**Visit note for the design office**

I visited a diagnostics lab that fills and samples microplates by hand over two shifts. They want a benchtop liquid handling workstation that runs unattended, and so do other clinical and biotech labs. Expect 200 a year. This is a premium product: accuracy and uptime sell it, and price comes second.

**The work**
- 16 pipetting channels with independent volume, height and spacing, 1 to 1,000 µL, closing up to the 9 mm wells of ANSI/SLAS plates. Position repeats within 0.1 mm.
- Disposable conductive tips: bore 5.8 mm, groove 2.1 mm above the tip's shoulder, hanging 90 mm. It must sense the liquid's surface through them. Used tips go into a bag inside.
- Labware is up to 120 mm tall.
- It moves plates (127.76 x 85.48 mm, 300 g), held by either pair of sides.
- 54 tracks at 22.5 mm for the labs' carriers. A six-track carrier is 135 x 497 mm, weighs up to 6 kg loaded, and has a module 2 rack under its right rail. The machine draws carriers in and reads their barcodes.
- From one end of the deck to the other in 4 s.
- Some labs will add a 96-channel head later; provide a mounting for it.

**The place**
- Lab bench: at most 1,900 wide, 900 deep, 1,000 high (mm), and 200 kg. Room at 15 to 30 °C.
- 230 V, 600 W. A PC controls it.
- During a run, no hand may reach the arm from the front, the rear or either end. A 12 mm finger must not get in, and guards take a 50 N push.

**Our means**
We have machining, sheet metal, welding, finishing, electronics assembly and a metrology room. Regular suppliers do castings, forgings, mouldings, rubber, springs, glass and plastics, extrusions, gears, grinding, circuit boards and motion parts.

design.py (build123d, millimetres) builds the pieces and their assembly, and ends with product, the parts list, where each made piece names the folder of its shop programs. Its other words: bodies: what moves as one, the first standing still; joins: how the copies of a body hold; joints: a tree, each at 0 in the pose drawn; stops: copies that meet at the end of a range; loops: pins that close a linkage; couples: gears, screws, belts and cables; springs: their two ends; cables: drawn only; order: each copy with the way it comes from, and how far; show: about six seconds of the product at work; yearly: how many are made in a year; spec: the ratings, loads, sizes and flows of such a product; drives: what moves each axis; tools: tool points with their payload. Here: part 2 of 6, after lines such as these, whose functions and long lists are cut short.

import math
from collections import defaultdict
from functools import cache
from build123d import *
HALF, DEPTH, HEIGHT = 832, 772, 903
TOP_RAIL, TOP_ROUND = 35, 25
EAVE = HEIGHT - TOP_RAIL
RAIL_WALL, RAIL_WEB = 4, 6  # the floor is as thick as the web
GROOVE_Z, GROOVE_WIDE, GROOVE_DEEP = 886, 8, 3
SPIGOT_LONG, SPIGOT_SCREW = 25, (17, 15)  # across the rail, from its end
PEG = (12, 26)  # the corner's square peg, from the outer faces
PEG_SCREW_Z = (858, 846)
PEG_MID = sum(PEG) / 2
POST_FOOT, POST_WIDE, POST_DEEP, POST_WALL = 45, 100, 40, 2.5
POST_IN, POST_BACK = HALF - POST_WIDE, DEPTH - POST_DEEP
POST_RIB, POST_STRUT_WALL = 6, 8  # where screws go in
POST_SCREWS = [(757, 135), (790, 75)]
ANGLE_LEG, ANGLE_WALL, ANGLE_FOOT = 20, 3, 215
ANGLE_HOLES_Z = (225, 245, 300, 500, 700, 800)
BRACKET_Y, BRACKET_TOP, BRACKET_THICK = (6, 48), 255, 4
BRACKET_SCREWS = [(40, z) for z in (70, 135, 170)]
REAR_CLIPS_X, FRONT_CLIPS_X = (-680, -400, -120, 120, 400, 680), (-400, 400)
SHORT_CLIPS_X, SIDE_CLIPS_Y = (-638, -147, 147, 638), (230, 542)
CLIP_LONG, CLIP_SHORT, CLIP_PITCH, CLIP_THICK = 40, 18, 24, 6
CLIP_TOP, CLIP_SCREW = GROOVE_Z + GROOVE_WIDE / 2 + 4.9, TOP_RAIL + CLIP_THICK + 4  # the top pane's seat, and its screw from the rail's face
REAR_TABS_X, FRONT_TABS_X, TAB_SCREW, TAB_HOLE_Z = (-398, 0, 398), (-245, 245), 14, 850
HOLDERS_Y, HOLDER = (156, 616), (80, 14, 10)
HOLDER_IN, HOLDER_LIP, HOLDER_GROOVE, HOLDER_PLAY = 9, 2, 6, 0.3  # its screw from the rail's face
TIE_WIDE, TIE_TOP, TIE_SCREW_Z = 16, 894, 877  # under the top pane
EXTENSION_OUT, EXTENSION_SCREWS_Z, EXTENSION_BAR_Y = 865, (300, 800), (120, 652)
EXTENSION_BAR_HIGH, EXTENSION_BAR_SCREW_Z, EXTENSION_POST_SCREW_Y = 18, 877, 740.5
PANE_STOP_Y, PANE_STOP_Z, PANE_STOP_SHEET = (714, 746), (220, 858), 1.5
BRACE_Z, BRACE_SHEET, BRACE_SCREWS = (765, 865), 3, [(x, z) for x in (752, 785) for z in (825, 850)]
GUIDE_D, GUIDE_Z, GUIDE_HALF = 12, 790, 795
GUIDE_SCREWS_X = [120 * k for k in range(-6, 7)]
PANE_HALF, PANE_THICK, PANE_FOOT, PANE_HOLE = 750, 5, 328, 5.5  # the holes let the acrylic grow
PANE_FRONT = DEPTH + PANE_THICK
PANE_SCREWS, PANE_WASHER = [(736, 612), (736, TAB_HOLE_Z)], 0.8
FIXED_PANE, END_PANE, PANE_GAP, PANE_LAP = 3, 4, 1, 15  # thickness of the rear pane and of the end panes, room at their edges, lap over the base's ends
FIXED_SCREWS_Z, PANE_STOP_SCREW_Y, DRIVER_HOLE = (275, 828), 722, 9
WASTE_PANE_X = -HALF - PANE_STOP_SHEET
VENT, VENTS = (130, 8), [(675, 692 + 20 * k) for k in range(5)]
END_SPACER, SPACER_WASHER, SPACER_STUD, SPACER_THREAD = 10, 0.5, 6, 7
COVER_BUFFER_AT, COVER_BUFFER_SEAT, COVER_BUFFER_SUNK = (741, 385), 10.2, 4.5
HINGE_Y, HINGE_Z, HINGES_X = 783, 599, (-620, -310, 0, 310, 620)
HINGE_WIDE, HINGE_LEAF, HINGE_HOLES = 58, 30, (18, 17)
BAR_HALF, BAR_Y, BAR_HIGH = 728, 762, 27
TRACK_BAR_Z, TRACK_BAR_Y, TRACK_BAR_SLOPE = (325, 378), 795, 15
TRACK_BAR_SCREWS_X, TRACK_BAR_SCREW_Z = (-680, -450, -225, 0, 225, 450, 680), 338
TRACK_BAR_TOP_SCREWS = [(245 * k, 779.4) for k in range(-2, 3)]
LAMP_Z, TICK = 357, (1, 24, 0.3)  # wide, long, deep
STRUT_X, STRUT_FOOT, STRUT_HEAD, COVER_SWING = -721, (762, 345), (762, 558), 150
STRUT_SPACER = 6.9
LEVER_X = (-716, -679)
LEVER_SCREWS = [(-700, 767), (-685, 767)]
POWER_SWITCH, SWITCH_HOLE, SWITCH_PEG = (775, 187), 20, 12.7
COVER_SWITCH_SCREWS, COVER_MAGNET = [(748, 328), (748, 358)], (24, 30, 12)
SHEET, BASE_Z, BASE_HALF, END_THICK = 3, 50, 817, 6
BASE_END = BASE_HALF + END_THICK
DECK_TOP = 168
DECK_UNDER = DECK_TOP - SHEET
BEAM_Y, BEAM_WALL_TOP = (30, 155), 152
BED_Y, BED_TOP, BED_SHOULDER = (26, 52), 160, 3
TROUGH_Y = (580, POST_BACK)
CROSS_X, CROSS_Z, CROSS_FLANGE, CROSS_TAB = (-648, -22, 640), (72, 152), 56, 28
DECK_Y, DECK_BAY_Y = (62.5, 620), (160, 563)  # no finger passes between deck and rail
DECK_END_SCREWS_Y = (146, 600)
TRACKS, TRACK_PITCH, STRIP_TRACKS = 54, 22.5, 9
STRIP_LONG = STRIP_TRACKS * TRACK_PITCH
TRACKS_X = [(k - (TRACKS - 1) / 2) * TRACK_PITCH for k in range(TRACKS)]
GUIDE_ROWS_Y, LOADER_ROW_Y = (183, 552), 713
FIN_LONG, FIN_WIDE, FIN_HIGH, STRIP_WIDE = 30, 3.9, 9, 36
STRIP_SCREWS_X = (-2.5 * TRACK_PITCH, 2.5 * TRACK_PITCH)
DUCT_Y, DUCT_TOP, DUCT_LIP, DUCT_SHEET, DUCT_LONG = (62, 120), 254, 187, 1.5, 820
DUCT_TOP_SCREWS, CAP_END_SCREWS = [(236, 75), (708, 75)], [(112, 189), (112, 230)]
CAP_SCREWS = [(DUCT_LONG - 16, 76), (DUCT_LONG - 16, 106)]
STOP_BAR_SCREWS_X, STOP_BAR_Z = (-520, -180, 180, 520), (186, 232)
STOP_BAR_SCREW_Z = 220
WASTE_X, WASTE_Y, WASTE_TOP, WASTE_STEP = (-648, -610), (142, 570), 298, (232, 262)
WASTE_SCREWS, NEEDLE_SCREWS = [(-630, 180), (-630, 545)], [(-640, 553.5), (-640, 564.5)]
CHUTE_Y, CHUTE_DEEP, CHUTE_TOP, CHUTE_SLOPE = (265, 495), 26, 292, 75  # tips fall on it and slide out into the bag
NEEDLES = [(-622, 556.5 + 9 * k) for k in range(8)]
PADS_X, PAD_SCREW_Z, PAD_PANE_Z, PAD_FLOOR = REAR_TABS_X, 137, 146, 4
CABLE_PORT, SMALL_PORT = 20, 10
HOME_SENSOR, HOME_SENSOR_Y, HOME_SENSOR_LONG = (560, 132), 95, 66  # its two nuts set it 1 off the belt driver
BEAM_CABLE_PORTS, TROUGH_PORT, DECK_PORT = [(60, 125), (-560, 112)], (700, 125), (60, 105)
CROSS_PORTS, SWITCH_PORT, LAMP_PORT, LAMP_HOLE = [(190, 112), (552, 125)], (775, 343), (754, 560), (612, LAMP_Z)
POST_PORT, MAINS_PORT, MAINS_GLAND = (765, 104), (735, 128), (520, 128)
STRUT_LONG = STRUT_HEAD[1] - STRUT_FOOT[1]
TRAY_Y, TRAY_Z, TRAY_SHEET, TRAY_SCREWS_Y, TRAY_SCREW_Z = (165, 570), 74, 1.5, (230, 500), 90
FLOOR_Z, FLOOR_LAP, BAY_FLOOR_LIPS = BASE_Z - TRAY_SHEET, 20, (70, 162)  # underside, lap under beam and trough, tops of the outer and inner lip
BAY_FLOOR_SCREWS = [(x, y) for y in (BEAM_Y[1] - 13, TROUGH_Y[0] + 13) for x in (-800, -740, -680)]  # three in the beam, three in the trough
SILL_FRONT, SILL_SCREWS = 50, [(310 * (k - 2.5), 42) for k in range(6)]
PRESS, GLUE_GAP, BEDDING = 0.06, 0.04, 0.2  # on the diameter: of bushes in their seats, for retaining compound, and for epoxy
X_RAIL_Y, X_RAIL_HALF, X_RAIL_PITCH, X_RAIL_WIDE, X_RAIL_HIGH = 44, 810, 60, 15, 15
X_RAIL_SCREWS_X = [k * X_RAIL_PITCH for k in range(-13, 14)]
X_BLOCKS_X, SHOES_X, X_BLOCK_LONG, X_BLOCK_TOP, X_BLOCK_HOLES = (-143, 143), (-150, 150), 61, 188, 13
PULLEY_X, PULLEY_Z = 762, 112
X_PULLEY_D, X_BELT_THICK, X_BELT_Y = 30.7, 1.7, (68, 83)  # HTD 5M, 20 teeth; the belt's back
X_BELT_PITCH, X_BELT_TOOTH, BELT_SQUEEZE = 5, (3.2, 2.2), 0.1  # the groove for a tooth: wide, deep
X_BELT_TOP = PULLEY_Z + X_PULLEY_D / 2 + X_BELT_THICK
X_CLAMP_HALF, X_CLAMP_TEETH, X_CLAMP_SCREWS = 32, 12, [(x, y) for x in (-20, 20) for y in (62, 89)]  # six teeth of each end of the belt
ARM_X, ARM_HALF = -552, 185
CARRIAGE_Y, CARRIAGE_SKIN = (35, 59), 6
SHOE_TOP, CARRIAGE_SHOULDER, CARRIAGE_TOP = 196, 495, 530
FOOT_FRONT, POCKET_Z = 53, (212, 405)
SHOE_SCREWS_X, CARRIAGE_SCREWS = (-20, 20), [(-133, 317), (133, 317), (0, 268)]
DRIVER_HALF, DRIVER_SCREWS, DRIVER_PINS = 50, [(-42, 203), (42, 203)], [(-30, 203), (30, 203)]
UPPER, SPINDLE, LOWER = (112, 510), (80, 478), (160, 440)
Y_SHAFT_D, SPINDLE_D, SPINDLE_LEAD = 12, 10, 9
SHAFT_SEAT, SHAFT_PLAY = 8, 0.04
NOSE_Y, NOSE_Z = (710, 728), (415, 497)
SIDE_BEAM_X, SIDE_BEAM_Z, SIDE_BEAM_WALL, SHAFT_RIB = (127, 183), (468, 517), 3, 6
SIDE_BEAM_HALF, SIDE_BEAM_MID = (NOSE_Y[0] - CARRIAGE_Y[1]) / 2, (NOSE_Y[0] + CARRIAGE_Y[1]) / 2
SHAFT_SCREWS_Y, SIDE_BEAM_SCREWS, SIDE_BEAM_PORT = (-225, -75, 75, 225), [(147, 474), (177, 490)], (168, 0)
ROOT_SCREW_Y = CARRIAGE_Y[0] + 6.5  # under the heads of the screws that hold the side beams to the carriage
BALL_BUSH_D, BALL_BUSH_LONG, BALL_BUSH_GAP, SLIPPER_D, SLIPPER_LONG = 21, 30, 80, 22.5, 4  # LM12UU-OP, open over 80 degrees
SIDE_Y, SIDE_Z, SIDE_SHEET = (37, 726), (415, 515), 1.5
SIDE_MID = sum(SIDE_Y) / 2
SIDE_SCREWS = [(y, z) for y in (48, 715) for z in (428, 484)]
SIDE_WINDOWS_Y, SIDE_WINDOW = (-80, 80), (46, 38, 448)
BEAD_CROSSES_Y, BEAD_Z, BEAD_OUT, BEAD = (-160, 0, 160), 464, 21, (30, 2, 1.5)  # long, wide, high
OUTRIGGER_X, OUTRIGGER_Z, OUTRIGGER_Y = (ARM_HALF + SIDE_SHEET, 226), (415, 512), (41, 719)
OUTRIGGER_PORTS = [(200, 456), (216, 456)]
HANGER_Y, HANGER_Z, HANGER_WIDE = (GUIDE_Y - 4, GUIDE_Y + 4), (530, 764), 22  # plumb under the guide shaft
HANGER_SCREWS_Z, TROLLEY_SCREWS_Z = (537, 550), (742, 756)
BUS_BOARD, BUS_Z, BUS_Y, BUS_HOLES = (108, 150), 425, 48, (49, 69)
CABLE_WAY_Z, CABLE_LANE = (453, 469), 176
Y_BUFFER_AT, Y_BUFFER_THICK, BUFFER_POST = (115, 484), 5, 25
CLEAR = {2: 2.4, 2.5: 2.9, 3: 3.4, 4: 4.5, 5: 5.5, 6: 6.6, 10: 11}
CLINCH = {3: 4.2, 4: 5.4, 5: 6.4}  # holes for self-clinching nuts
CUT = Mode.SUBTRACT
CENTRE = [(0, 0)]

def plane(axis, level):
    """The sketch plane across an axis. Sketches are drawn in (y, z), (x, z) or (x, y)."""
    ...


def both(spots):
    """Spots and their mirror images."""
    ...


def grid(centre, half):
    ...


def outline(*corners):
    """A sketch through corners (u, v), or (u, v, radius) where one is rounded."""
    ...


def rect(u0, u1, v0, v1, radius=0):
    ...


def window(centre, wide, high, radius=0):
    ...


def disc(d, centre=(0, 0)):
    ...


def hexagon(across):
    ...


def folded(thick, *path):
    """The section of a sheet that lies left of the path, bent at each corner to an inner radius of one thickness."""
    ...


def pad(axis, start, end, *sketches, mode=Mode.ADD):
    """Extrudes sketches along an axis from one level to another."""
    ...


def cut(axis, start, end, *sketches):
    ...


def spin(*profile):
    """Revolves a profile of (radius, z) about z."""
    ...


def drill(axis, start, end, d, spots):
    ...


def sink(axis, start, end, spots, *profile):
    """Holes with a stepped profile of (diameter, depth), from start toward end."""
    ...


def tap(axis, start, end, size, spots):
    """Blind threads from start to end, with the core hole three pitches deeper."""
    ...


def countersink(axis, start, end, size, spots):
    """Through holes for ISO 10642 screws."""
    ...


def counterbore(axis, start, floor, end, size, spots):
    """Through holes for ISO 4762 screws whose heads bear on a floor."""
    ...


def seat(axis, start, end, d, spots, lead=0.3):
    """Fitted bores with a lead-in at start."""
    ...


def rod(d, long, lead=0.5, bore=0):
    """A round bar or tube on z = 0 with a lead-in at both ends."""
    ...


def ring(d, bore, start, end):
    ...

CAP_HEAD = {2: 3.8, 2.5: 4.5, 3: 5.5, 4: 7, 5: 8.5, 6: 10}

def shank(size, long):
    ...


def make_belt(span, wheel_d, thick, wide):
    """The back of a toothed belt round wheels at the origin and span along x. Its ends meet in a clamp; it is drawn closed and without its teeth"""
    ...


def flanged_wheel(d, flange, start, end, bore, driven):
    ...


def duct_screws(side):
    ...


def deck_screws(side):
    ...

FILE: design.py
def deck_end_screws(side):
    return [(side * (BASE_HALF + END_THICK / 2), y) for y in DECK_END_SCREWS_Y]


@cache
def make_deck(side):
    """The half at the waste end (-1) leaves a bay for the waste bag."""
    back, front = DECK_Y
    end, seam = side * (BASE_END + 2), side * 0.1
    bay = [(end, DECK_BAY_Y[1], 2), (WASTE_X[0], DECK_BAY_Y[1], 3), (WASTE_X[0], DECK_BAY_Y[0], 3), (end, DECK_BAY_Y[0], 2)] if side < 0 else []
    wide = FIN_WIDE + 0.4
    with BuildPart() as part:
        pad("z", DECK_UNDER, DECK_TOP, outline((seam, back), (seam, front), (end, front, 2), *bay, (end, back, 2)))
        cut("z", DECK_UNDER, DECK_TOP, *[window((x, y), wide, FIN_LONG + 0.4, wide / 2) for x in TRACKS_X if x * side > 0 for y in GUIDE_ROWS_Y])
        countersink("z", DECK_TOP, DECK_UNDER, 4, deck_screws(side))
        drill("z", DECK_UNDER, DECK_TOP, CLEAR[3], deck_end_screws(side))
        drill("z", DECK_UNDER, DECK_TOP, 3, duct_screws(side))
        if side < 0:
            drill("z", DECK_UNDER, DECK_TOP, CLEAR[5], WASTE_SCREWS)
        else:
            drill("z", DECK_UNDER, DECK_TOP, CABLE_PORT, [DECK_PORT])
    return part.part


def guide_strip():
    """Nine boat-shaped fins on a base."""
    pad("z", 0, SHEET, window((0, 0), STRIP_LONG - 0.3, STRIP_WIDE - 1, 1))
    sections = [(FIN_WIDE, FIN_LONG, 0), (FIN_WIDE - 0.3, FIN_LONG - 1, 6), (FIN_WIDE - 2, FIN_LONG - 8, FIN_HIGH)]
    fin = Solid.make_loft([Wire.make_ellipse(long / 2, wide / 2, Plane((0, 0, SHEET + z), x_dir=(0, 1, 0), z_dir=(0, 0, 1))) for wide, long, z in sections], ruled=True)
    with GridLocations(TRACK_PITCH, 0, STRIP_TRACKS, 1):
        add(fin)


@cache
def make_deck_guide():
    with BuildPart() as part:
        guide_strip()
    return part.part


@cache
def make_loader_guide():
    """Beside each fin stands a stop hook, 2 above the deck. It drops into a waiting carrier's notch when that carrier's nose lies over the wheel."""
    with BuildPart() as part:
        guide_strip()
        for k in range(STRIP_TRACKS):
            x = (k - (STRIP_TRACKS - 1) / 2) * TRACK_PITCH + 4.5
            pad("x", x, x + 2, outline((-14, SHEET), (4, SHEET), (-11, SHEET + 5), (-13.8, SHEET + 5)))
        drill("z", 0, SHEET, CLEAR[3], [(x, 0) for x in STRIP_SCREWS_X])
    return part.part


@cache
def make_duct(side):
    """The flat cable to the arm rolls in it."""
    back, front = DUCT_Y
    foot = DECK_TOP + DUCT_SHEET
    with BuildPart() as part:
        pad("x", side * 0.1, side * DUCT_LONG, folded(DUCT_SHEET, (front + 20, foot), (front, foot), (front, DUCT_TOP), (back, DUCT_TOP), (back, DUCT_LIP)))
        drill("z", DECK_TOP, foot, CLEAR[3], duct_screws(side))
        drill("z", DUCT_TOP, DUCT_TOP - DUCT_SHEET, CLINCH[3], [(side * x, y) for x, y in CAP_SCREWS + DUCT_TOP_SCREWS])
        drill("y", front, front - DUCT_SHEET, CLINCH[3], [(x, STOP_BAR_SCREW_Z) for x in STOP_BAR_SCREWS_X if x * side > 0])
    return part.part


@cache
def make_duct_cap():
    top = DUCT_TOP + DUCT_SHEET
    with BuildPart() as part:
        pad("y", *DUCT_Y, folded(DUCT_SHEET, (BASE_END, DECK_TOP + 4), (BASE_END, top), (DUCT_LONG - 30, top)))
        drill("z", DUCT_TOP, top, CLEAR[3], CAP_SCREWS)
        drill("x", BASE_END, BASE_END - DUCT_SHEET, CLINCH[3], CAP_END_SCREWS)
    return part.part


@cache
def make_carrier_stop():
    """Of aluminium, since the sensors look through it at the carriers' magnets."""
    back, (low, top) = DUCT_Y[1], STOP_BAR_Z
    with BuildPart() as part:
        pad("x", -TRACKS * TRACK_PITCH / 2, TRACKS * TRACK_PITCH / 2, folded(DUCT_SHEET, (back, top), (back, low), (back + 18, low)))
        cut("z", low, low + DUCT_SHEET, *[rect(x - 5, x + 5, back + 5, back + 19) for x in TRACKS_X])
        drill("y", back, back + DUCT_SHEET, CLEAR[3], [(x, STOP_BAR_SCREW_Z) for x in STOP_BAR_SCREWS_X])
    return part.part


@cache
def make_bar(long, wide, high):
    """Bought strips and blocks, on z = 0."""
    with BuildPart() as part:
        pad("z", 0, high, window((0, 0), long, wide))
    return part.part


def chute_face():
    """The waste block's slope: u runs along y, and v down the slope from its top."""
    slope = math.radians(CHUTE_SLOPE)
    return Plane((WASTE_X[0] + CHUTE_DEEP, 0, CHUTE_TOP), x_dir=(0, 1, 0), z_dir=(-math.sin(slope), 0, math.cos(slope)))


@cache
def make_waste_block(chute=True):
    outer, inner = WASTE_X
    back, front = WASTE_Y
    step, low = WASTE_STEP
    with BuildPart() as part:
        pad("x", outer, inner, outline((back, DECK_TOP), (front, DECK_TOP), (front, WASTE_TOP, 2), (485, WASTE_TOP, 1), (485, CHUTE_TOP, 5), (275, CHUTE_TOP, 5), (275, WASTE_TOP, 1), (step, WASTE_TOP, 2), (step, low, 8), (back, low, 2)))
        cut("x", outer, outer + 20, rect(152, 222, 192, 250, 10))
        cut("x", outer, outer + 4, rect(236, 550, 192, 236, 10))
        cut("x", outer, outer + 12, rect(504, 522, 204, WASTE_TOP + 20, 9))
        drill("z", WASTE_TOP, WASTE_TOP - 20, 12, [(outer + 14, 248), (outer + 14, 536)])
        drill("z", WASTE_TOP, WASTE_TOP - 50, 4.5, [spot for spot in NEEDLES if spot[1] < front])
        tap("z", WASTE_TOP, WASTE_TOP - 10, 4, NEEDLE_SCREWS)
        tap("z", DECK_TOP, DECK_TOP + 11, 5, WASTE_SCREWS)
        if chute:
            extrude(chute_face() * rect(*CHUTE_Y, -20, 120), amount=40, mode=CUT)
    return part.part


@cache
def make_needle_rack():
    """Holds the eight teaching needles in one row, at the channels' pitch."""
    top = WASTE_TOP + 12
    with BuildPart() as part:
        pad("z", WASTE_TOP, top, rect(WASTE_X[0], WASTE_X[1] - 4, 548, NEEDLES[-1][1] + 5.5, 2))
        drill("z", WASTE_TOP, top, 6.5, NEEDLES)
        counterbore("z", top, top - 4.5, WASTE_TOP, 4, NEEDLE_SCREWS)
    return part.part


# ---------------------------------------------------------------- X drive
def profile_rail(ends, wide, high, screws, size, sunk):
    pad("x", *ends, rect(-wide / 2, wide / 2, 0, high))
    sink("z", high, 0, [(x, 0) for x in screws], (CAP_HEAD[size] + 0.5, 0), (CAP_HEAD[size] + 0.5, sunk), (CLEAR[size], sunk), (CLEAR[size], high))


def rail_block(long, wide, low, top, rail, holes, size, deep):
    pad("x", -long / 2, long / 2, rect(-wide / 2, wide / 2, low, top, 1))
    cut("x", -long / 2, long / 2, rect(-rail[0] / 2 - 0.02, rail[0] / 2 + 0.02, 0, rail[1] + 0.02))  # the balls are not drawn
    drill("z", top, top - deep, size, grid((0, 0), holes))


@cache
def make_x_rail():
    with BuildPart() as part:
        profile_rail((-X_RAIL_HALF, X_RAIL_HALF), X_RAIL_WIDE, X_RAIL_HIGH, X_RAIL_SCREWS_X, 4, 5.3)
    return part.part


@cache
def make_x_block():
    with BuildPart() as part:
        rail_block(X_BLOCK_LONG, 34, 4.3, X_BLOCK_TOP - BED_TOP, (X_RAIL_WIDE, X_RAIL_HIGH), (X_BLOCK_HOLES, X_BLOCK_HOLES), 4, 5.5)
    return part.part


@cache
def make_x_motor():
    """A servo motor behind an angle gearbox; z = 0 is its mounting face, and the output looks along z."""
    with BuildPart() as part:
        pad("z", 0, 52, window((0, 0), 50, 50, 4))
        pad("x", 25, 137, disc(48, (0, 26)))
        pad("x", 137, 157, disc(36, (0, 26)))
        drill("z", 52, 30, 10.05, CENTRE)
        drill("z", 0, 10, 5, grid((0, 0), (18, 18)))
    return part.part


@cache
def make_x_pulley(bore, driven):
    with BuildPart() as part:
        flanged_wheel(X_PULLEY_D, 36, -2, X_BELT_Y[1] - X_BELT_Y[0] + 2, bore, driven)
    return part.part


@cache
def make_x_belt():
    return make_belt(2 * PULLEY_X, X_PULLEY_D, X_BELT_THICK, X_BELT_Y[1] - X_BELT_Y[0])


IDLER_LONG, CAP_THICK = BEAM_Y[1] - BEAM_Y[0] - SHEET, 5


@cache
def make_idler_axle():
    with BuildPart() as part:
        rod(12, IDLER_LONG)
        tap("z", 0, 13, 6, CENTRE)
        tap("z", IDLER_LONG, IDLER_LONG - 13, 6, CENTRE)
    return part.part


@cache
def make_axle_cap():
    with BuildPart() as part:
        spin((0, 0), (17, 0), (17, CAP_THICK - 1), (16, CAP_THICK), (0, CAP_THICK))
        countersink("z", CAP_THICK, 0, 6, CENTRE)
    return part.part


SPACERS_Y = [(BEAM_Y[0] + SHEET, X_BELT_Y[0] - 2), (X_BELT_Y[1] + 2, BEAM_Y[1] - SHEET)]


@cache
def make_idler_spacer(number):
    with BuildPart() as part:
        ring(16, 13, 0, SPACERS_Y[number][1] - SPACERS_Y[number][0])
    return part.part


# ---------------------------------------------------------------- Upper frame. Rails, clips and corners count y (and x) from the outer faces.
def top_rail(half):
    inner, floor = TOP_RAIL, TOP_RAIL - GROOVE_DEEP
    groove = (GROOVE_Z - GROOVE_WIDE / 2, GROOVE_Z + GROOVE_WIDE / 2)
    pad("x", -half, half, outline((0, EAVE), (inner, EAVE), (inner, groove[0]), (floor, groove[0]), (floor, groove[1]), (inner, groove[1]), (inner, HEIGHT, 1), (0, HEIGHT, TOP_ROUND)))
    cut("x", -half, half, outline((RAIL_WALL, EAVE + RAIL_WEB), (floor - RAIL_WEB, EAVE + RAIL_WEB), (floor - RAIL_WEB, HEIGHT - RAIL_WALL, 1), (RAIL_WALL, HEIGHT - RAIL_WALL, TOP_ROUND - RAIL_WEB)))
    countersink("z", EAVE, EAVE + RAIL_WEB, 4, spigot_screws(half))


def spigot_screws(half):
    return both([(half - SPIGOT_SCREW[1], SPIGOT_SCREW[0])])


def clip_screws(longs, shorts):
    return [(x + dx, GROOVE_Z) for x in longs for dx in (-CLIP_PITCH / 2, CLIP_PITCH / 2)] + [(x, GROOVE_Z) for x in shorts]


LONG_RAILS = {"Rear rail": (REAR_CLIPS_X, (), REAR_TABS_X), "Front rail": (FRONT_CLIPS_X, SHORT_CLIPS_X, FRONT_TABS_X)}
SIDE_CLIPS, SIDE_HOLDERS = [y - DEPTH / 2 for y in SIDE_CLIPS_Y], [(y - DEPTH / 2, HOLDER_IN) for y in HOLDERS_Y]
RAIL_INSIDE = TOP_RAIL - GROOVE_DEEP - RAIL_WEB


@cache
def make_long_rail(name):
    longs, shorts, tabs = LONG_RAILS[name]
    with BuildPart() as part:
        top_rail(HALF - TOP_RAIL)
        drill("y", TOP_RAIL, RAIL_INSIDE, 4, clip_screws(longs, shorts) + [(0, TIE_SCREW_Z)])
        drill("z", EAVE, EAVE + RAIL_WEB, 4, [(x, TAB_SCREW) for x in tabs])
    return part.part


@cache
def make_side_rail(extension):
    with BuildPart() as part:
        top_rail(DEPTH / 2 - TOP_RAIL)
        drill("y", TOP_RAIL, RAIL_INSIDE, 4, clip_screws((), SIDE_CLIPS))
        drill("z", EAVE, EAVE + RAIL_WEB, 4, SIDE_HOLDERS)
        if extension:
            drill("y", 0, RAIL_WALL, 4, [(y - DEPTH / 2, EXTENSION_BAR_SCREW_Z) for y in EXTENSION_BAR_Y])
    return part.part


SPIGOT_Z, PEG_FOOT = (EAVE + RAIL_WEB, EAVE + 18), 838


@cache
def make_corner(holes=True):
    across, screw = (6, RAIL_INSIDE - 0.2), (TOP_RAIL + SPIGOT_SCREW[1], SPIGOT_SCREW[0])
    with BuildPart() as part:
        pad("z", EAVE, HEIGHT, rect(0, TOP_RAIL, 0, TOP_RAIL))
        fillet([e for e in part.edges() if sum(abs(v - w) < 1e-6 for v, w in zip(e.center(), (0, 0, HEIGHT))) == 2], TOP_ROUND)
        pad("z", *SPIGOT_Z, rect(TOP_RAIL - 5, TOP_RAIL + SPIGOT_LONG, *across, 2), rect(*across, TOP_RAIL - 5, TOP_RAIL + SPIGOT_LONG, 2))
        pad("z", PEG_FOOT, EAVE, rect(*PEG, *PEG, 3))
        if holes:
            drill("z", *SPIGOT_Z, 4, [screw, screw[::-1]])
            drill("x", *PEG, 4, [(PEG_MID, PEG_SCREW_Z[0])])
            drill("y", *PEG, 4, [(PEG_MID, PEG_SCREW_Z[1])])
    return part.part


@cache
def make_clip(long):
    """The top pane lies on these."""
    face, floor, low, top = TOP_RAIL + CLIP_THICK, TOP_RAIL - GROOVE_DEEP, GROOVE_Z - GROOVE_WIDE / 2 + 0.1, GROOVE_Z + GROOVE_WIDE / 2 - 0.1
    with BuildPart() as part:
        pad("x", -long / 2, long / 2, outline((floor, low), (TOP_RAIL, low), (TOP_RAIL, low - 4), (face, low - 4, 1), (face, top + 1), (face + 8, top + 1, 1), (face + 8, top + 5, 1), (TOP_RAIL, top + 5), (TOP_RAIL, top), (floor, top)))
        drill("y", floor, face, CLEAR[4], clip_screws((0,), ()) if long == CLIP_LONG else clip_screws((), (0,)))
        drill("z", CLIP_TOP, CLIP_TOP - 4, 4, [(0, CLIP_SCREW)])
    return part.part


@cache
def make_tab():
    with BuildPart() as part:
        pad("x", -CLIP_SHORT / 2, CLIP_SHORT / 2, outline((0, EAVE), (20, EAVE), (20, EAVE - 4, 1), (5, EAVE - 4, 1), (5, TAB_HOLE_Z - 10, 1), (0, TAB_HOLE_Z - 10, 1)))
        drill("z", EAVE, EAVE - 4, CLEAR[4], [(0, TAB_SCREW)])
        drill("y", 0, 5, 4, [(0, TAB_HOLE_Z)])
    return part.part


@cache
def make_holder(out):
    """Its groove takes the top edge of an end pane that stands so far outside the rail."""
    long, wide, high = HOLDER
    near, far = HOLDER_PLAY - HOLDER_IN - out, -HOLDER_PLAY - HOLDER_IN - out - END_PANE
    roof, lead = HOLDER_GROOVE - high, 0.5
    with BuildPart() as part:
        pad("x", -long / 2, long / 2, rect(far - HOLDER_LIP, wide / 2, -high, 0))
        cut("x", -long / 2, long / 2, outline((far - lead, -high), (far, lead - high), (far, roof), (near, roof), (near, lead - high), (near + lead, -high)))
        countersink("z", -high, 0, 4, CENTRE)
    return part.part

@cache
def make_tie():
    back, front, low = TOP_RAIL, DEPTH - TOP_RAIL, TIE_SCREW_Z - 7
    with BuildPart() as part:
        pad("x", -TIE_WIDE / 2, TIE_WIDE / 2, folded(2, (front, low), (front, TIE_TOP), (back, TIE_TOP), (back, low)))
        drill("y", back, front, CLEAR[4], [(0, TIE_SCREW_Z)])
    return part.part


def angle(corner, legs):
    (u, v), (along_u, along_v) = corner, legs
    wall_u, wall_v = math.copysign(ANGLE_WALL, along_u), math.copysign(ANGLE_WALL, along_v)
    return outline((u, v), (u + along_u, v), (u + along_u, v + wall_v), (u + wall_u, v + wall_v), (u + wall_u, v + along_v), (u, v + along_v))


def upright_section(inner, web, leg):
    """The extension's uprights are U-sections, whose outer flange carries the end pane."""
    floor = web + math.copysign(ANGLE_WALL, leg)
    return rect(inner, EXTENSION_OUT, web, web + leg) - rect(inner + ANGLE_WALL, EXTENSION_OUT - ANGLE_WALL, floor, web + leg)


ANGLE_OUT = PEG[0] - ANGLE_WALL
REAR_EDGE_SCREWS, FRONT_EDGE_SCREWS, PANE_STOP_SCREWS = ([(y, z) for z in FIXED_SCREWS_Z] for y in (PEG_MID, EXTENSION_POST_SCREW_Y, PANE_STOP_SCREW_Y))


@cache
def make_rear_post():
    with BuildPart() as part:
        pad("z", ANGLE_FOOT, EAVE, angle((ANGLE_OUT, ANGLE_OUT), (ANGLE_LEG, ANGLE_LEG)))
        for axis, top in zip("xy", PEG_SCREW_Z):
            drill(axis, ANGLE_OUT, PEG[0], CLEAR[4], [(PEG_MID, z) for z in (*ANGLE_HOLES_Z, top)])
            drill(axis, ANGLE_OUT, PEG[0], 4, REAR_EDGE_SCREWS)
    return part.part


@cache
def make_post_bracket():
    with BuildPart() as part:
        pad("x", 0, BRACKET_THICK, rect(*BRACKET_Y, POST_FOOT, BRACKET_TOP, 2))
        drill("x", 0, BRACKET_THICK, CLEAR[5], BRACKET_SCREWS)
        drill("x", 0, BRACKET_THICK, CLEAR[4], [(PEG_MID, z) for z in ANGLE_HOLES_Z[:2]])
    return part.part


POST_SIDE_SCREWS = [(EXTENSION_POST_SCREW_Y, z) for z in EXTENSION_SCREWS_Z]


def peg_screw(side):
    return side * (HALF - PEG_MID), PEG_SCREW_Z[side > 0]


@cache
def make_front_post(side):
    """A hollow extrusion, with a web for the corner's peg and thick walls where it is tapped."""
    flip = lambda spots: [(side * c[0], *c[1:]) for c in spots]
    inner, back, out, front, web = POST_IN + POST_STRUT_WALL, POST_BACK + POST_RIB, HALF - POST_WALL, DEPTH - POST_WALL, DEPTH - PEG[1]
    side_rib, front_rib = HALF - POST_RIB, DEPTH - POST_RIB
    with BuildPart() as part:
        pad("z", POST_FOOT, EAVE, outline(*flip([(POST_IN, POST_BACK, 1), (HALF, POST_BACK, 1), (HALF, DEPTH, TOP_ROUND), (POST_IN, DEPTH, 1)])))
        cut("z", POST_FOOT, EAVE, outline(*flip([(inner, back, 1), (side_rib, back), (side_rib, web - 3), (800, web - 3, 1), (800, front, 1), (749, front, 1), (749, front_rib, 1), (inner, front_rib, 1)])), outline(*flip([(803, web, 1), (out, web, 0.5), (out, front, TOP_ROUND - POST_WALL), (803, front, 1)])))
        drill("y", POST_BACK, back, CLEAR[5], flip(POST_SCREWS))
        drill("y", DEPTH, front, 10, flip(POST_SCREWS))
        drill("y", POST_BACK, back, 8.5, [peg_screw(side)])
        drill("y", web - 3, web, CLEAR[4], [peg_screw(side)])
        drill("y", POST_BACK, back, 4, flip(BRACE_SCREWS))
        tap("y", DEPTH, DEPTH - 8, 4, flip(PANE_SCREWS))
        drill("y", DEPTH, DEPTH - COVER_BUFFER_SUNK, COVER_BUFFER_SEAT, flip([COVER_BUFFER_AT]))
        drill("x", side * HALF, side * side_rib, 4, POST_SIDE_SCREWS)
        if side > 0:
            drill("y", DEPTH, front, SWITCH_HOLE, [POWER_SWITCH])
            drill("y", DEPTH, front, 3, [(POWER_SWITCH[0] + SWITCH_PEG, POWER_SWITCH[1])])
            drill("y", POST_BACK, back, CABLE_PORT, [POST_PORT])
            drill("y", POST_BACK, back, 4, COVER_SWITCH_SCREWS)
            drill("y", POST_BACK, back, 8, [SWITCH_PORT])
            drill("x", POST_IN, inner, SMALL_PORT, [LAMP_PORT])
        else:
            drill("x", -POST_IN, -inner - 1, 8, [STRUT_FOOT])
    return part.part


@cache
def make_extension_back():
    """With the front upright and the top bar, it holds the end pane clear of the outrigger."""
    spots = [(PEG_MID, z) for z in EXTENSION_SCREWS_Z]
    with BuildPart() as part:
        pad("z", BRACKET_TOP + 1, EAVE, upright_section(BASE_END, ANGLE_OUT, ANGLE_LEG))
        drill("x", BASE_END, BASE_END + ANGLE_WALL, CLEAR[4], spots)
        drill("x", BASE_END, BASE_END + ANGLE_WALL, DRIVER_HOLE, [(PEG_MID, PEG_SCREW_Z[1])])
        drill("x", EXTENSION_OUT, EXTENSION_OUT - ANGLE_WALL, DRIVER_HOLE, spots)
        drill("x", EXTENSION_OUT, EXTENSION_OUT - ANGLE_WALL, CLINCH[4], REAR_EDGE_SCREWS)
    return part.part


@cache
def make_extension_front():
    with BuildPart() as part:
        pad("z", 150, EAVE, upright_section(HALF, POST_BACK + ANGLE_LEG, -ANGLE_LEG))
        drill("x", HALF, HALF + ANGLE_WALL, CLEAR[4], POST_SIDE_SCREWS)
        drill("x", EXTENSION_OUT, EXTENSION_OUT - ANGLE_WALL, DRIVER_HOLE, POST_SIDE_SCREWS)
        drill("x", EXTENSION_OUT, EXTENSION_OUT - ANGLE_WALL, CLINCH[4], FRONT_EDGE_SCREWS)
    return part.part


@cache
def make_pane_stop():
    """The pane at the waste end is screwed to it."""
    (back, front), (low, top) = PANE_STOP_Y, PANE_STOP_Z
    with BuildPart() as part:
        pad("x", -HALF, WASTE_PANE_X, outline((back, low + 10), (back + 10, low), (front, low), (front, top), (back + 10, top), (back, top - 10)))
        drill("x", -HALF, WASTE_PANE_X, CLEAR[4], POST_SIDE_SCREWS)
        drill("x", -HALF, WASTE_PANE_X, CLINCH[4], PANE_STOP_SCREWS)
    return part.part


@cache
def make_extension_bar():
    spots, top = [(y, EXTENSION_BAR_SCREW_Z) for y in EXTENSION_BAR_Y], EAVE + EXTENSION_BAR_HIGH
    with BuildPart() as part:
        for wall, mode in ((0, Mode.ADD), (2, CUT)):
            pad("y", ANGLE_OUT, POST_BACK + ANGLE_LEG, outline((HALF + wall, EAVE + wall), (HALF + 30 - wall, EAVE + wall), (HALF + 30 - wall, top - wall, 6 - wall), (HALF + wall, top - wall)), mode=mode)
        drill("x", HALF, HALF + 2, CLEAR[4], spots)
        drill("x", HALF + 28, HALF + 30, 8, spots)
    return part.part


@cache
def make_brace():
    back, (low, top), lip = POST_BACK - BRACE_SHEET, BRACE_Z, POST_BACK + 18
    with BuildPart() as part:
        pad("x", -GUIDE_HALF, GUIDE_HALF, folded(BRACE_SHEET, (lip, top), (back, top), (back, low), (lip, low)))
        for side in (-1, 1):
            cut("x", side * (POST_IN - 2), side * GUIDE_HALF, rect(back, lip, top - 7, top), rect(back, lip, low, low + 7))
        drill("y", back, POST_BACK, CLEAR[4], both(BRACE_SCREWS) + [(x, GUIDE_Z) for x in GUIDE_SCREWS_X])
        drill("y", back, POST_BACK, 30, both([(600, 818)]))
    return part.part


@cache
def make_guide_shaft():
    with BuildPart() as part:
        pad("x", -GUIDE_HALF, GUIDE_HALF, disc(GUIDE_D))
        drill("y", -GUIDE_D / 2, GUIDE_D / 2, 4, [(x, 0) for x in GUIDE_SCREWS_X])
    return part.part


# ---------------------------------------------------------------- Rear and end panes
REAR_POST_SCREWS = both([(HALF - PEG_MID, z) for z in FIXED_SCREWS_Z])
REAR_PANE_SCREWS = REAR_POST_SCREWS + [(x, TAB_HOLE_Z) for x in REAR_TABS_X] + [(x, PAD_PANE_Z) for x in PADS_X]
WASTE_PANE_SCREWS, EXTENSION_PANE_SCREWS = REAR_EDGE_SCREWS + PANE_STOP_SCREWS, REAR_EDGE_SCREWS + FRONT_EDGE_SCREWS
PANE_TOP = EAVE - PANE_GAP
TOP_PANE_SCREWS = [(x, CLIP_SCREW) for x in REAR_CLIPS_X] + [(x, DEPTH - CLIP_SCREW) for x in FRONT_CLIPS_X + SHORT_CLIPS_X] + both([(HALF - CLIP_SCREW, y) for y in SIDE_CLIPS_Y])


def holder_notches():
    long, _, high = HOLDER
    return [window((y, EAVE), long + 2 * PANE_GAP, 2 * (high - HOLDER_GROOVE + PANE_GAP), 2) for y in HOLDERS_Y]


@cache
def make_rear_pane():
    """It laps over the edges of both end panes."""
    left, right = WASTE_PANE_X - END_PANE, EXTENSION_OUT + END_PANE
    corners = [(left, POST_FOOT), (HALF, POST_FOOT), (HALF, DECK_UNDER), (right, DECK_UNDER), (right, PANE_TOP), (left, PANE_TOP)]
    with BuildPart() as part:
        pad("y", -FIXED_PANE, 0, outline(*[(*c, 2) for c in corners]))
        cut("y", -FIXED_PANE, 0, *[window(spot, *VENT, VENT[1] / 2) for spot in both(VENTS)])
        drill("y", -FIXED_PANE, 0, PANE_HOLE, REAR_PANE_SCREWS)
    return part.part


@cache
def make_waste_pane():
    """Its apron shuts the bay of the waste bag. It stands outside the frame, clear of the arm, and covers the duct's cap"""
    faces, sill, back, front = (WASTE_PANE_X, WASTE_PANE_X - END_PANE), DECK_UNDER - PANE_LAP, BEAM_Y[1] - PANE_LAP, TROUGH_Y[0] + PANE_LAP
    corners = [(PANE_GAP, sill), (back, sill), (back, POST_FOOT), (front, POST_FOOT), (front, sill), (POST_BACK, sill), (POST_BACK, PANE_TOP), (PANE_GAP, PANE_TOP)]
    with BuildPart() as part:
        pad("x", *faces, outline(*[(*c, 2) for c in corners]))
        cut("x", *faces, *holder_notches())
        drill("x", *faces, PANE_HOLE, WASTE_PANE_SCREWS)
    return part.part


@cache
def make_extension_pane():
    """Its foot is bent in to the deck's edge, above the connectors"""
    outer, shoulder = EXTENSION_OUT + END_PANE, DECK_UNDER + PANE_LAP
    edge, front = POST_BACK - PANE_GAP, POST_BACK + ANGLE_LEG
    with BuildPart() as part:
        pad("y", PANE_GAP, edge, folded(END_PANE, (HALF - PANE_GAP, DECK_UNDER), (outer, DECK_UNDER), (outer, PANE_TOP)))
        pad("x", EXTENSION_OUT, outer, outline((edge, shoulder), (front, shoulder + ANGLE_LEG, 2), (front, PANE_TOP, 2), (edge, PANE_TOP)))
        cut("x", EXTENSION_OUT, outer, *holder_notches())
        drill("x", EXTENSION_OUT, outer, PANE_HOLE, EXTENSION_PANE_SCREWS)
    return part.part


@cache
def make_top_pane():
    """In one piece, since two would part over the tie under a push."""
    side, top = HALF - TOP_RAIL - PANE_GAP, CLIP_TOP + PANE_THICK
    with BuildPart() as part:
        pad("z", CLIP_TOP, top, rect(-side, side, TOP_RAIL + PANE_GAP, DEPTH - TOP_RAIL - PANE_GAP, 2))
        drill("z", CLIP_TOP, top, PANE_HOLE, TOP_PANE_SCREWS)
    return part.part


@cache
def make_bay_floor():
    """Shuts the bay of the waste bag from below. Its inner lip also covers the gaps over the ends of the cross member."""
    left, right, back, front = WASTE_PANE_X + PANE_GAP, CROSS_X[0], BEAM_Y[1], TROUGH_Y[0]
    with BuildPart() as part:
        pad("y", back + 1, front - 1, folded(TRAY_SHEET, (left, BAY_FLOOR_LIPS[0]), (left, FLOOR_Z), (right, FLOOR_Z), (right, BAY_FLOOR_LIPS[1])))
        pad("z", FLOOR_Z, BASE_Z, rect(left + 4, right - 4, back - FLOOR_LAP, front + FLOOR_LAP, 2))
        drill("z", FLOOR_Z, BASE_Z, CLEAR[3], BAY_FLOOR_SCREWS)
    return part.part


@cache
def make_rear_sill():
    """Shuts the gap between the rear beam and the rear pane from below."""
    with BuildPart() as part:
        pad("z", FLOOR_Z, BASE_Z, rect(PANE_GAP - BASE_END, BASE_END - PANE_GAP, PANE_GAP, SILL_FRONT, 1))
        drill("z", FLOOR_Z, BASE_Z, CLEAR[3], SILL_SCREWS)
    return part.part


@cache
def make_pane_spacer(long):
    with BuildPart() as part:
        pad("z", 0, long, hexagon(7))
        pad("z", -SPACER_STUD, 0, disc(4))
        drill("z", long, long - SPACER_THREAD, 4, CENTRE)
    return part.part


# ---------------------------------------------------------------- Front cover
def hinge_screws(way):
    return [(x + dx, HINGE_Z + way * HINGE_HOLES[1]) for x in HINGES_X for dx in (-HINGE_HOLES[0], HINGE_HOLES[0])]


def upper_pane_screws():
    return both(PANE_SCREWS) + [(x, TAB_HOLE_Z) for x in FRONT_TABS_X]


TRACK_BAR_SCREWS = [(x, TRACK_BAR_SCREW_Z) for x in TRACK_BAR_SCREWS_X]


@cache
def make_upper_pane():
    with BuildPart() as part:
        pad("y", DEPTH, PANE_FRONT, rect(-PANE_HALF, PANE_HALF, HINGE_Z + 1, EAVE - 1, 2))
        drill("y", DEPTH, PANE_FRONT, PANE_HOLE, hinge_screws(1) + upper_pane_screws())
    return part.part


@cache
def make_cover_pane():
    with BuildPart() as part:
        pad("y", DEPTH, PANE_FRONT, rect(-PANE_HALF, PANE_HALF, PANE_FOOT, HINGE_Z - 1, 2))
        drill("y", DEPTH, PANE_FRONT, PANE_HOLE, hinge_screws(-1) + TRACK_BAR_SCREWS + [LAMP_HOLE])
    return part.part


@cache
def make_hinge_bar(way):
    near, far = HINGE_Z + way, HINGE_Z + way * (1 + BAR_HIGH)
    with BuildPart() as part:
        pad("x", -BAR_HALF, BAR_HALF, rect(BAR_Y, DEPTH, near, far))
        drill("y", BAR_Y, DEPTH, 4, hinge_screws(way))
        if way < 0:
            tap("z", far, far + 11, 4, LEVER_SCREWS)
    return part.part


@cache
def make_hinge_leaf(way):
    """The fixed leaf (1) has the outer knuckles and the pin."""
    half, third, thick = HINGE_WIDE / 2, HINGE_WIDE / 6, HINGE_Y - PANE_FRONT
    with BuildPart() as part:
        pad("y", -thick, 0, rect(-half, half, way * (thick + 0.5), way * HINGE_LEAF, 3))
        for start, end in ((-half + 3, -third - 0.1), (third + 0.1, half - 3)) if way > 0 else ((-third, third),):
            pad("x", start, end, disc(2 * thick), rect(-thick, 0, 0, way * (thick + 1)))
        pad("x", -third - 1, third + 1, disc(5 if way > 0 else 5.1), mode=Mode.ADD if way > 0 else CUT)
        countersink("y", 0, -thick, 4, both([(HINGE_HOLES[0], way * HINGE_HOLES[1])]))
    return part.part


def track_face():
    """The slanted face of the track bar, with its origin at the lower edge."""
    slope = math.radians(TRACK_BAR_SLOPE)
    return Plane((0, TRACK_BAR_Y, TRACK_BAR_Z[0] + 3), x_dir=(-1, 0, 0), z_dir=(0, math.cos(slope), math.sin(slope)))


TICKS_X, TICK_MID = [x - TRACK_PITCH / 2 for x in TRACKS_X] + [TRACKS * TRACK_PITCH / 2], 28


@cache
def make_track_bar(ticks=True):
    low, top = TRACK_BAR_Z
    lean = (top - low - 3) * math.tan(math.radians(TRACK_BAR_SLOPE))
    with BuildPart() as part:
        pad("x", -PANE_HALF, PANE_HALF, outline((PANE_FRONT, low), (TRACK_BAR_Y, low, 1), (TRACK_BAR_Y, low + 3), (TRACK_BAR_Y - lean, top, 1), (PANE_FRONT, top), (PANE_FRONT, LAMP_Z + 7), (PANE_FRONT + 4, LAMP_Z + 7), (PANE_FRONT + 4, LAMP_Z - 7), (PANE_FRONT, LAMP_Z - 7)))
        tap("y", PANE_FRONT, PANE_FRONT + 9, 4, TRACK_BAR_SCREWS)
        tap("z", top, top - 6, 2, TRACK_BAR_TOP_SCREWS)
        drill("y", PANE_FRONT, TRACK_BAR_Y, 4.5, [(x, LAMP_Z) for x in TRACKS_X])
        if ticks:
            extrude([track_face() * window((x, TICK_MID), *TICK[:2], TICK[0] / 2) for x in TICKS_X], amount=-TICK[2], mode=CUT)
    return part.part


LEVER_TOP = HINGE_Z - 1 - BAR_HIGH


@cache
def make_strut_lever():
    with BuildPart() as part:
        pad("x", *LEVER_X, rect(STRUT_HEAD[0] - 7.5, DEPTH - 0.5, LEVER_TOP - 21, LEVER_TOP, 1))
        drill("z", LEVER_TOP - 21, LEVER_TOP, CLEAR[4], LEVER_SCREWS)
        tap("x", LEVER_X[0], LEVER_X[0] + 10, 5, [STRUT_HEAD])
    return part.part


@cache
def make_strut_tube():
    """It hangs from the cover, so that the oil lies on the rod's seal and damps the end of the stroke."""
    neck, mouth = STRUT_LONG - 27, STRUT_LONG - 140
    with BuildPart() as part:
        spin((0, STRUT_LONG - 5), (3, STRUT_LONG - 5), (3, neck), (7.5, neck), (7.5, mouth), (3.03, mouth), (3.03, neck - 2), (0, neck - 2))
        pad("x", -4, 4, disc(13, (0, STRUT_LONG)))
        drill("x", -4, 4, 6.05, [(0, STRUT_LONG)])
    return part.part


@cache
def make_strut_rod():
    with BuildPart() as part:
        pad("z", 5, STRUT_LONG - 38, disc(6))
        pad("x", -4, 4, disc(13))
        drill("x", -4, 4, 6.05, CENTRE)
    return part.part


@cache
def make_strut_spacer():
    with BuildPart() as part:
        pad("z", 0, STRUT_SPACER, hexagon(13))
        pad("z", -8, 0, disc(8))
        drill("z", STRUT_SPACER, -3, 5, CENTRE)
    return part.part


@cache
def make_shoulder_screw(long):
    """Its shoulder, 6 across, ends on z = 0."""
    with BuildPart() as part:
        spin((0, long + 3), (5, long + 3), (5, long), (3, long), (3, 0), (2.5, 0), *shank(5, 8))
        cut("z", long + 3, long + 0.5, hexagon(3))
    return part.part


@cache
def make_power_switch():
    """Two barbs spring out behind the wall, and a peg keeps it upright."""
    edge = SWITCH_HOLE / 2
    with BuildPart() as part:
        pad("z", -18, 0, disc(SWITCH_HOLE - 0.2))
        pad("z", -2, 0, disc(2.8, (SWITCH_PEG, 0)))
        pad("x", -2, 2, *[outline((way * (edge - 1), -POST_WALL), (way * (edge + 0.5), -POST_WALL), (way * (edge - 1), -10)) for way in (-1, 1)])
        pad("z", 0, 2, window((0, 0), 30, 24, 2))
        pad("y", -8, 8, outline((-11, 2), (11, 2), (11, 5), (0, 3.5), (-11, 3)))
    return part.part


@cache
def make_cover_switch():
    """Its magnet locks the cover during a run."""
    with BuildPart() as part:
        pad("z", 315, 371, outline((702, 714), (785, 714), (785, POST_BACK), (POST_IN - 2, POST_BACK), (POST_IN - 2, DEPTH - COVER_MAGNET[2] - 0.1), (702, DEPTH - COVER_MAGNET[2] - 0.1)))
        sink("y", 714, POST_BACK, COVER_SWITCH_SCREWS, (8, 0), (8, 10), (CLEAR[4], 10), (CLEAR[4], 18))
    return part.part


# ---------------------------------------------------------------- Arm
@cache
def make_carriage():
    back, front = CARRIAGE_Y
    floor = back + CARRIAGE_SKIN
    half = [(111, 180, 2), (111, SHOE_TOP, 3), (ARM_HALF, SHOE_TOP), (ARM_HALF, CARRIAGE_SHOULDER), (132, CARRIAGE_SHOULDER, 5), (132, CARRIAGE_TOP - 14), (118, CARRIAGE_TOP)]
    with BuildPart() as part:
        pad("y", back, front, outline(*half, *[(-c[0], *c[1:]) for c in half[::-1]]))
        cut("y", front, FOOT_FRONT, rect(-ARM_HALF, ARM_HALF, 180, POCKET_Z[0] + 8))
        cut("y", front, floor, rect(-175, -66, *POCKET_Z, 8), rect(66, 175, *POCKET_Z, 8), rect(-56, 56, POCKET_Z[0], BUS_Z - 85, 8))
        cut("y", front, BUS_Y, rect(-56, 56, BUS_Z - 110, BUS_Z + 80, 8))  # seat of the bus board
        cut("y", front, floor, rect(-42, 42, BUS_Z - 110, BUS_Z + 72, 8))
        cut("y", front, FOOT_FRONT, rect(-ARM_HALF, ARM_HALF, *CABLE_WAY_Z))
        cut("y", front, FOOT_FRONT, *[window(c, 24, 32, 5) for c in both([(SIDE_BEAM_PORT[0], CABLE_WAY_Z[1])])])  # on into the side beams
        drill("y", back, floor, 3, CARRIAGE_SCREWS)
        tap("y", BUS_Y, BUS_Y - 7.5, 3, grid((0, BUS_Z), BUS_HOLES))
        tap("y", FOOT_FRONT, FOOT_FRONT - 10, 4, DRIVER_SCREWS)
        seat("y", FOOT_FRONT, FOOT_FRONT - 8, 3.98, DRIVER_PINS)
        counterbore("y", back, ROOT_SCREW_Y, front, 4, both(SIDE_BEAM_SCREWS))
        seat("y", front, front - SHAFT_SEAT, Y_SHAFT_D + 0.02, both([UPPER, LOWER]), 0.5)
        tap("y", front, front - 8, 4, both([Y_BUFFER_AT])[:1])
        tap("y", front, front - 14, 6, both([SPINDLE]))
        tap("z", SHOE_TOP, SHOE_TOP + 10, 5, [(x + dx, X_RAIL_Y) for x in SHOES_X for dx in SHOE_SCREWS_X])
        for side in (-1, 1):
            tap("x", side * ARM_HALF, side * (ARM_HALF - 11), 4, SIDE_SCREWS[:2])
    return part.part


@cache
def make_shoe():
    high = SHOE_TOP - X_BLOCK_TOP
    with BuildPart() as part:
        pad("z", 0, high, window((0, 0), 56, 34, 2))
        drill("z", 0, high, CLEAR[4], grid((X_BLOCKS_X[1] - SHOES_X[1], 0), (X_BLOCK_HOLES, X_BLOCK_HOLES)))
        countersink("z", 0, high, 5, [(x, 0) for x in SHOE_SCREWS_X])
    return part.part


@cache
def make_belt_driver():
    """Reaches down into the beam to the belt, and into the duct to carry the flat cable.."""
    back, front, sole = FOOT_FRONT, FOOT_FRONT + 4, X_BELT_TOP
    with BuildPart() as part:
        pad("x", -DRIVER_HALF, DRIVER_HALF, outline((back, sole), (HOME_SENSOR_Y - 1, sole), (HOME_SENSOR_Y - 1, sole + 5), (front, sole + 5, 1), (front, 178, 1), (100, 178), (100, 181), (front, 181, 1), (front, 210), (back, 210)))
        drill("y", back, front, CLEAR[4], DRIVER_SCREWS)
        seat("y", back, front, 4.02, DRIVER_PINS)
        drill("z", sole, sole + 5, CLEAR[4], X_CLAMP_SCREWS)
        drill("z", 178, 181, 7.5, X_CLAMP_SCREWS)  # for the key
    return part.part


def tooth_grooves(middle, edges, wide, pitch, count):
    """The grooves of a belt clamp, whose round ends lie beyond the belt's edges."""
    return [window((middle + (k - (count - 1) / 2) * pitch, sum(edges) / 2), wide, edges[1] - edges[0] + wide + 0.4, wide / 2) for k in range(count)]


@cache
def make_belt_clamp():
    """z = 0 is the root of the belt's teeth."""
    land = X_BELT_THICK - BELT_SQUEEZE
    with BuildPart() as part:
        pad("x", -X_CLAMP_HALF, X_CLAMP_HALF, rect(57, 94, -6, land))
        cut("x", -X_CLAMP_HALF, X_CLAMP_HALF, rect(X_BELT_Y[0] - 2.5, X_BELT_Y[1] + 2.5, 0, land))
        cut("z", 0, -X_BELT_TOOTH[1], *tooth_grooves(0, X_BELT_Y, X_BELT_TOOTH[0], X_BELT_PITCH, X_CLAMP_TEETH))
        drill("z", -6, land, 4, X_CLAMP_SCREWS)
    return part.part


@cache
def make_end_block():
    back, front = NOSE_Y
    low, top = NOSE_Z
    half = lambda lug: [(66, 480, 4), (66, 462, 4), (143, 462, 5), (143, low, 3), (ARM_HALF - 8, low), (ARM_HALF, low + 8), (ARM_HALF, top), (UPPER[0] + 14, top, 4), (UPPER[0] + 14, lug, 5), (UPPER[0] - 14, lug, 5), (UPPER[0] - 14, top, 4)]
    with BuildPart() as part:
        pad("y", back, front, outline(*half(HANGER_SCREWS_Z[1] + 8), *[(-c[0], *c[1:]) for c in half(UPPER[1] + 14)[::-1]]))
        cut("y", HANGER_Y[0], front, rect(UPPER[0] - 15, UPPER[0] + 15, HANGER_Z[0], 570))
        cut("y", front, front - 6, *[window(c, 18, 58, 5) for c in both([(163, 456)])], *[window(c, 30, 24, 5) for c in both([(125, 480)])])
        seat("y", back, back + SHAFT_SEAT, Y_SHAFT_D + 0.02, both([UPPER, LOWER]), 0.5)
        counterbore("y", front, front - 4.5, back, 4, both(SIDE_BEAM_SCREWS))
        sink("y", front, back, both([SPINDLE]), (20.5, 0), (20.5, 5), (10.2, 5), (10.2, front - back))
        drill("y", back, HANGER_Y[0], 5, [(UPPER[0], z) for z in HANGER_SCREWS_Z])
        for side in (-1, 1):
            tap("x", side * ARM_HALF, side * (ARM_HALF - 11), 4, SIDE_SCREWS[2:])
    return part.part


def bead_spots():
    """The middle (y, z) and slant of each bead on an arm side."""
    return [((y + i * BEAD_OUT, BEAD_Z + j * BEAD_OUT), 45 * i * j) for y in BEAD_CROSSES_Y for i in (-1, 1) for j in (-1, 1)]


@cache
def make_arm_side(beads=True):
    """Its inner face lies on x = 0, and y counts from its middle."""
    reach = SIDE_Y[1] - SIDE_MID
    long, wide, high = BEAD
    with BuildPart() as part:
        pad("y", -reach, reach, folded(SIDE_SHEET, (11, SIDE_Z[1] + 11), (0, SIDE_Z[1]), (0, SIDE_Z[0])))
        cut("x", 0, SIDE_SHEET, *[window((y, SIDE_WINDOW[2]), *SIDE_WINDOW[:2]) for y in SIDE_WINDOWS_Y])
        drill("x", 0, SIDE_SHEET, CLEAR[4], [(y - SIDE_MID, z) for y, z in SIDE_SCREWS])
        for level, mode in ((0, Mode.ADD), (SIDE_SHEET, CUT)) if beads else ():
            for centre, slant in bead_spots():
                foot = plane("x", level) * Pos(centre) * Rot(0, 0, slant) * window((0, 0), long + 2 * high, wide + 2 * high, wide / 2 + high - 0.1)
                extrude(foot, amount=high, dir=(-1, 0, 0), taper=45, mode=mode)
    return part.part


UPPER_SHAFT_SCREWS, LOWER_SHAFT_SCREWS = [(y, UPPER[1]) for y in SHAFT_SCREWS_Y], [(LOWER[0], y) for y in SHAFT_SCREWS_Y]


@cache
def make_side_beam():
    """A closed tube that takes the twist of eight channels; its ribs carry two shafts along their length. y counts from its middle."""
    (inner, outer), (low, top), wall, half = SIDE_BEAM_X, SIDE_BEAM_Z, SIDE_BEAM_WALL, SHAFT_RIB / 2
    length = ("y", -SIDE_BEAM_HALF, SIDE_BEAM_HALF)
    with BuildPart() as part:
        pad(*length, rect(inner, outer, low, top, 2), rect(UPPER[0], inner, UPPER[1] - half, UPPER[1] + half), rect(LOWER[0] - half, LOWER[0] + half, LOWER[1], low))
        cut(*length, rect(inner + wall, outer - wall, low + wall, top - wall, 0.5), disc(Y_SHAFT_D + BEDDING, UPPER), disc(Y_SHAFT_D + BEDDING, LOWER))
        pad(*length, *[disc(9, s) for s in SIDE_BEAM_SCREWS])
        drill("x", UPPER[0], inner + wall, CLEAR[3], UPPER_SHAFT_SCREWS)
        drill("z", LOWER[1], low + wall, CLEAR[3], LOWER_SHAFT_SCREWS)
        drill("x", outer - wall, outer, 6.5, UPPER_SHAFT_SCREWS)  # for the key
        drill("z", top - wall, top, 6.5, LOWER_SHAFT_SCREWS)
        drill("z", top - wall, top, CABLE_PORT, [SIDE_BEAM_PORT])
        for way in (-1, 1):
            tap("y", way * SIDE_BEAM_HALF, way * (SIDE_BEAM_HALF - 9), 4, SIDE_BEAM_SCREWS)
    return part.part


@cache
def make_y_shaft(holes=True):
    middle = SIDE_BEAM_HALF + SHAFT_SEAT
    with BuildPart() as part:
        rod(Y_SHAFT_D, 2 * middle)
        if holes:
            tap("x", Y_SHAFT_D / 2, -0.5, 3, [(0, middle + y) for y in SHAFT_SCREWS_Y])
    return part.part


@cache
def make_ball_bush():
    """Open toward +x, where the rib comes in. It runs without play: in a channel a set screw closes it onto the shaft."""
    spread = BALL_BUSH_D * math.tan(math.radians(BALL_BUSH_GAP / 2))
    with BuildPart() as part:
        ring(BALL_BUSH_D, Y_SHAFT_D, -BALL_BUSH_LONG / 2, BALL_BUSH_LONG / 2)
        cut("z", -BALL_BUSH_LONG / 2, BALL_BUSH_LONG / 2, outline((0, 0), (BALL_BUSH_D, -spread), (BALL_BUSH_D, spread)))
    return part.part


@cache
def make_slipper():
    """Keeps a channel from turning about the shaft that guides it.."""
    with BuildPart() as part:
        pad("z", -SLIPPER_LONG / 2, SLIPPER_LONG / 2, disc(SLIPPER_D))
        cut("z", -SLIPPER_LONG / 2, SLIPPER_LONG / 2, disc(Y_SHAFT_D + SHAFT_PLAY), rect(0, SLIPPER_D, -SHAFT_RIB / 2 - 1, SHAFT_RIB / 2 + 1))
    return part.part


def open_seat(start, end, d, centre, toward):
    """The seat of a ball bush or slipper, with a mouth toward (x, z) for the shaft's rib."""
    mouth = (centre[0] + 10 * toward[0], centre[1] + 10 * toward[1])
    cut("y", start, end, disc(d + BEDDING, centre), window(mouth, 14 + 6 * abs(toward[0]), 14 + 6 * abs(toward[1])))


SPINDLE_LONG = NOSE_Y[0] - CARRIAGE_Y[1] + 8


@cache
def make_spindle():
    with BuildPart() as part:
        spin((0, -12), (3, -12), (3, 0), (SPINDLE_D / 2, 0), (SPINDLE_D / 2, SPINDLE_LONG), (3, SPINDLE_LONG), (3, SPINDLE_LONG + 13), (0, SPINDLE_LONG + 13))
    return part.part


@cache
def make_buffer_post():
    with BuildPart() as part:
        pad("z", 0, BUFFER_POST, hexagon(7))
        pad("z", -6, 0, disc(4))
        drill("z", BUFFER_POST, BUFFER_POST - 8, 4, CENTRE)
    return part.part


@cache
def make_brass_washer():
    with BuildPart() as part:
        spin((3.2, 0), (10, 0), (10, 1.5), (9.5, 2), (3.2, 2))
    return part.part

@cache
def make_outrigger():
    """The side beam on which a 96-channel head can run."""
    (inner, outer), (low, top) = OUTRIGGER_X, OUTRIGGER_Z
    web, rib = inner + 4, OUTRIGGER_PORTS[0][1]
    with BuildPart() as part:
        pad("y", *OUTRIGGER_Y, outline((inner, low), (outer, low, 1), (outer, low + 4, 1), (web, low + 4, 2), (web, rib - 4, 2), (outer - 4, rib - 4, 1), (outer - 4, rib + 4, 1), (web, rib + 4, 2), (web, top - 4, 2), (outer, top - 4, 1), (outer, top, 1), (inner, top)))
        drill("x", inner, web, CLEAR[4], SIDE_SCREWS)
        tap("y", OUTRIGGER_Y[0], OUTRIGGER_Y[0] + 10, 4, OUTRIGGER_PORTS)
        tap("y", OUTRIGGER_Y[1], OUTRIGGER_Y[1] - 10, 4, OUTRIGGER_PORTS)
    return part.part
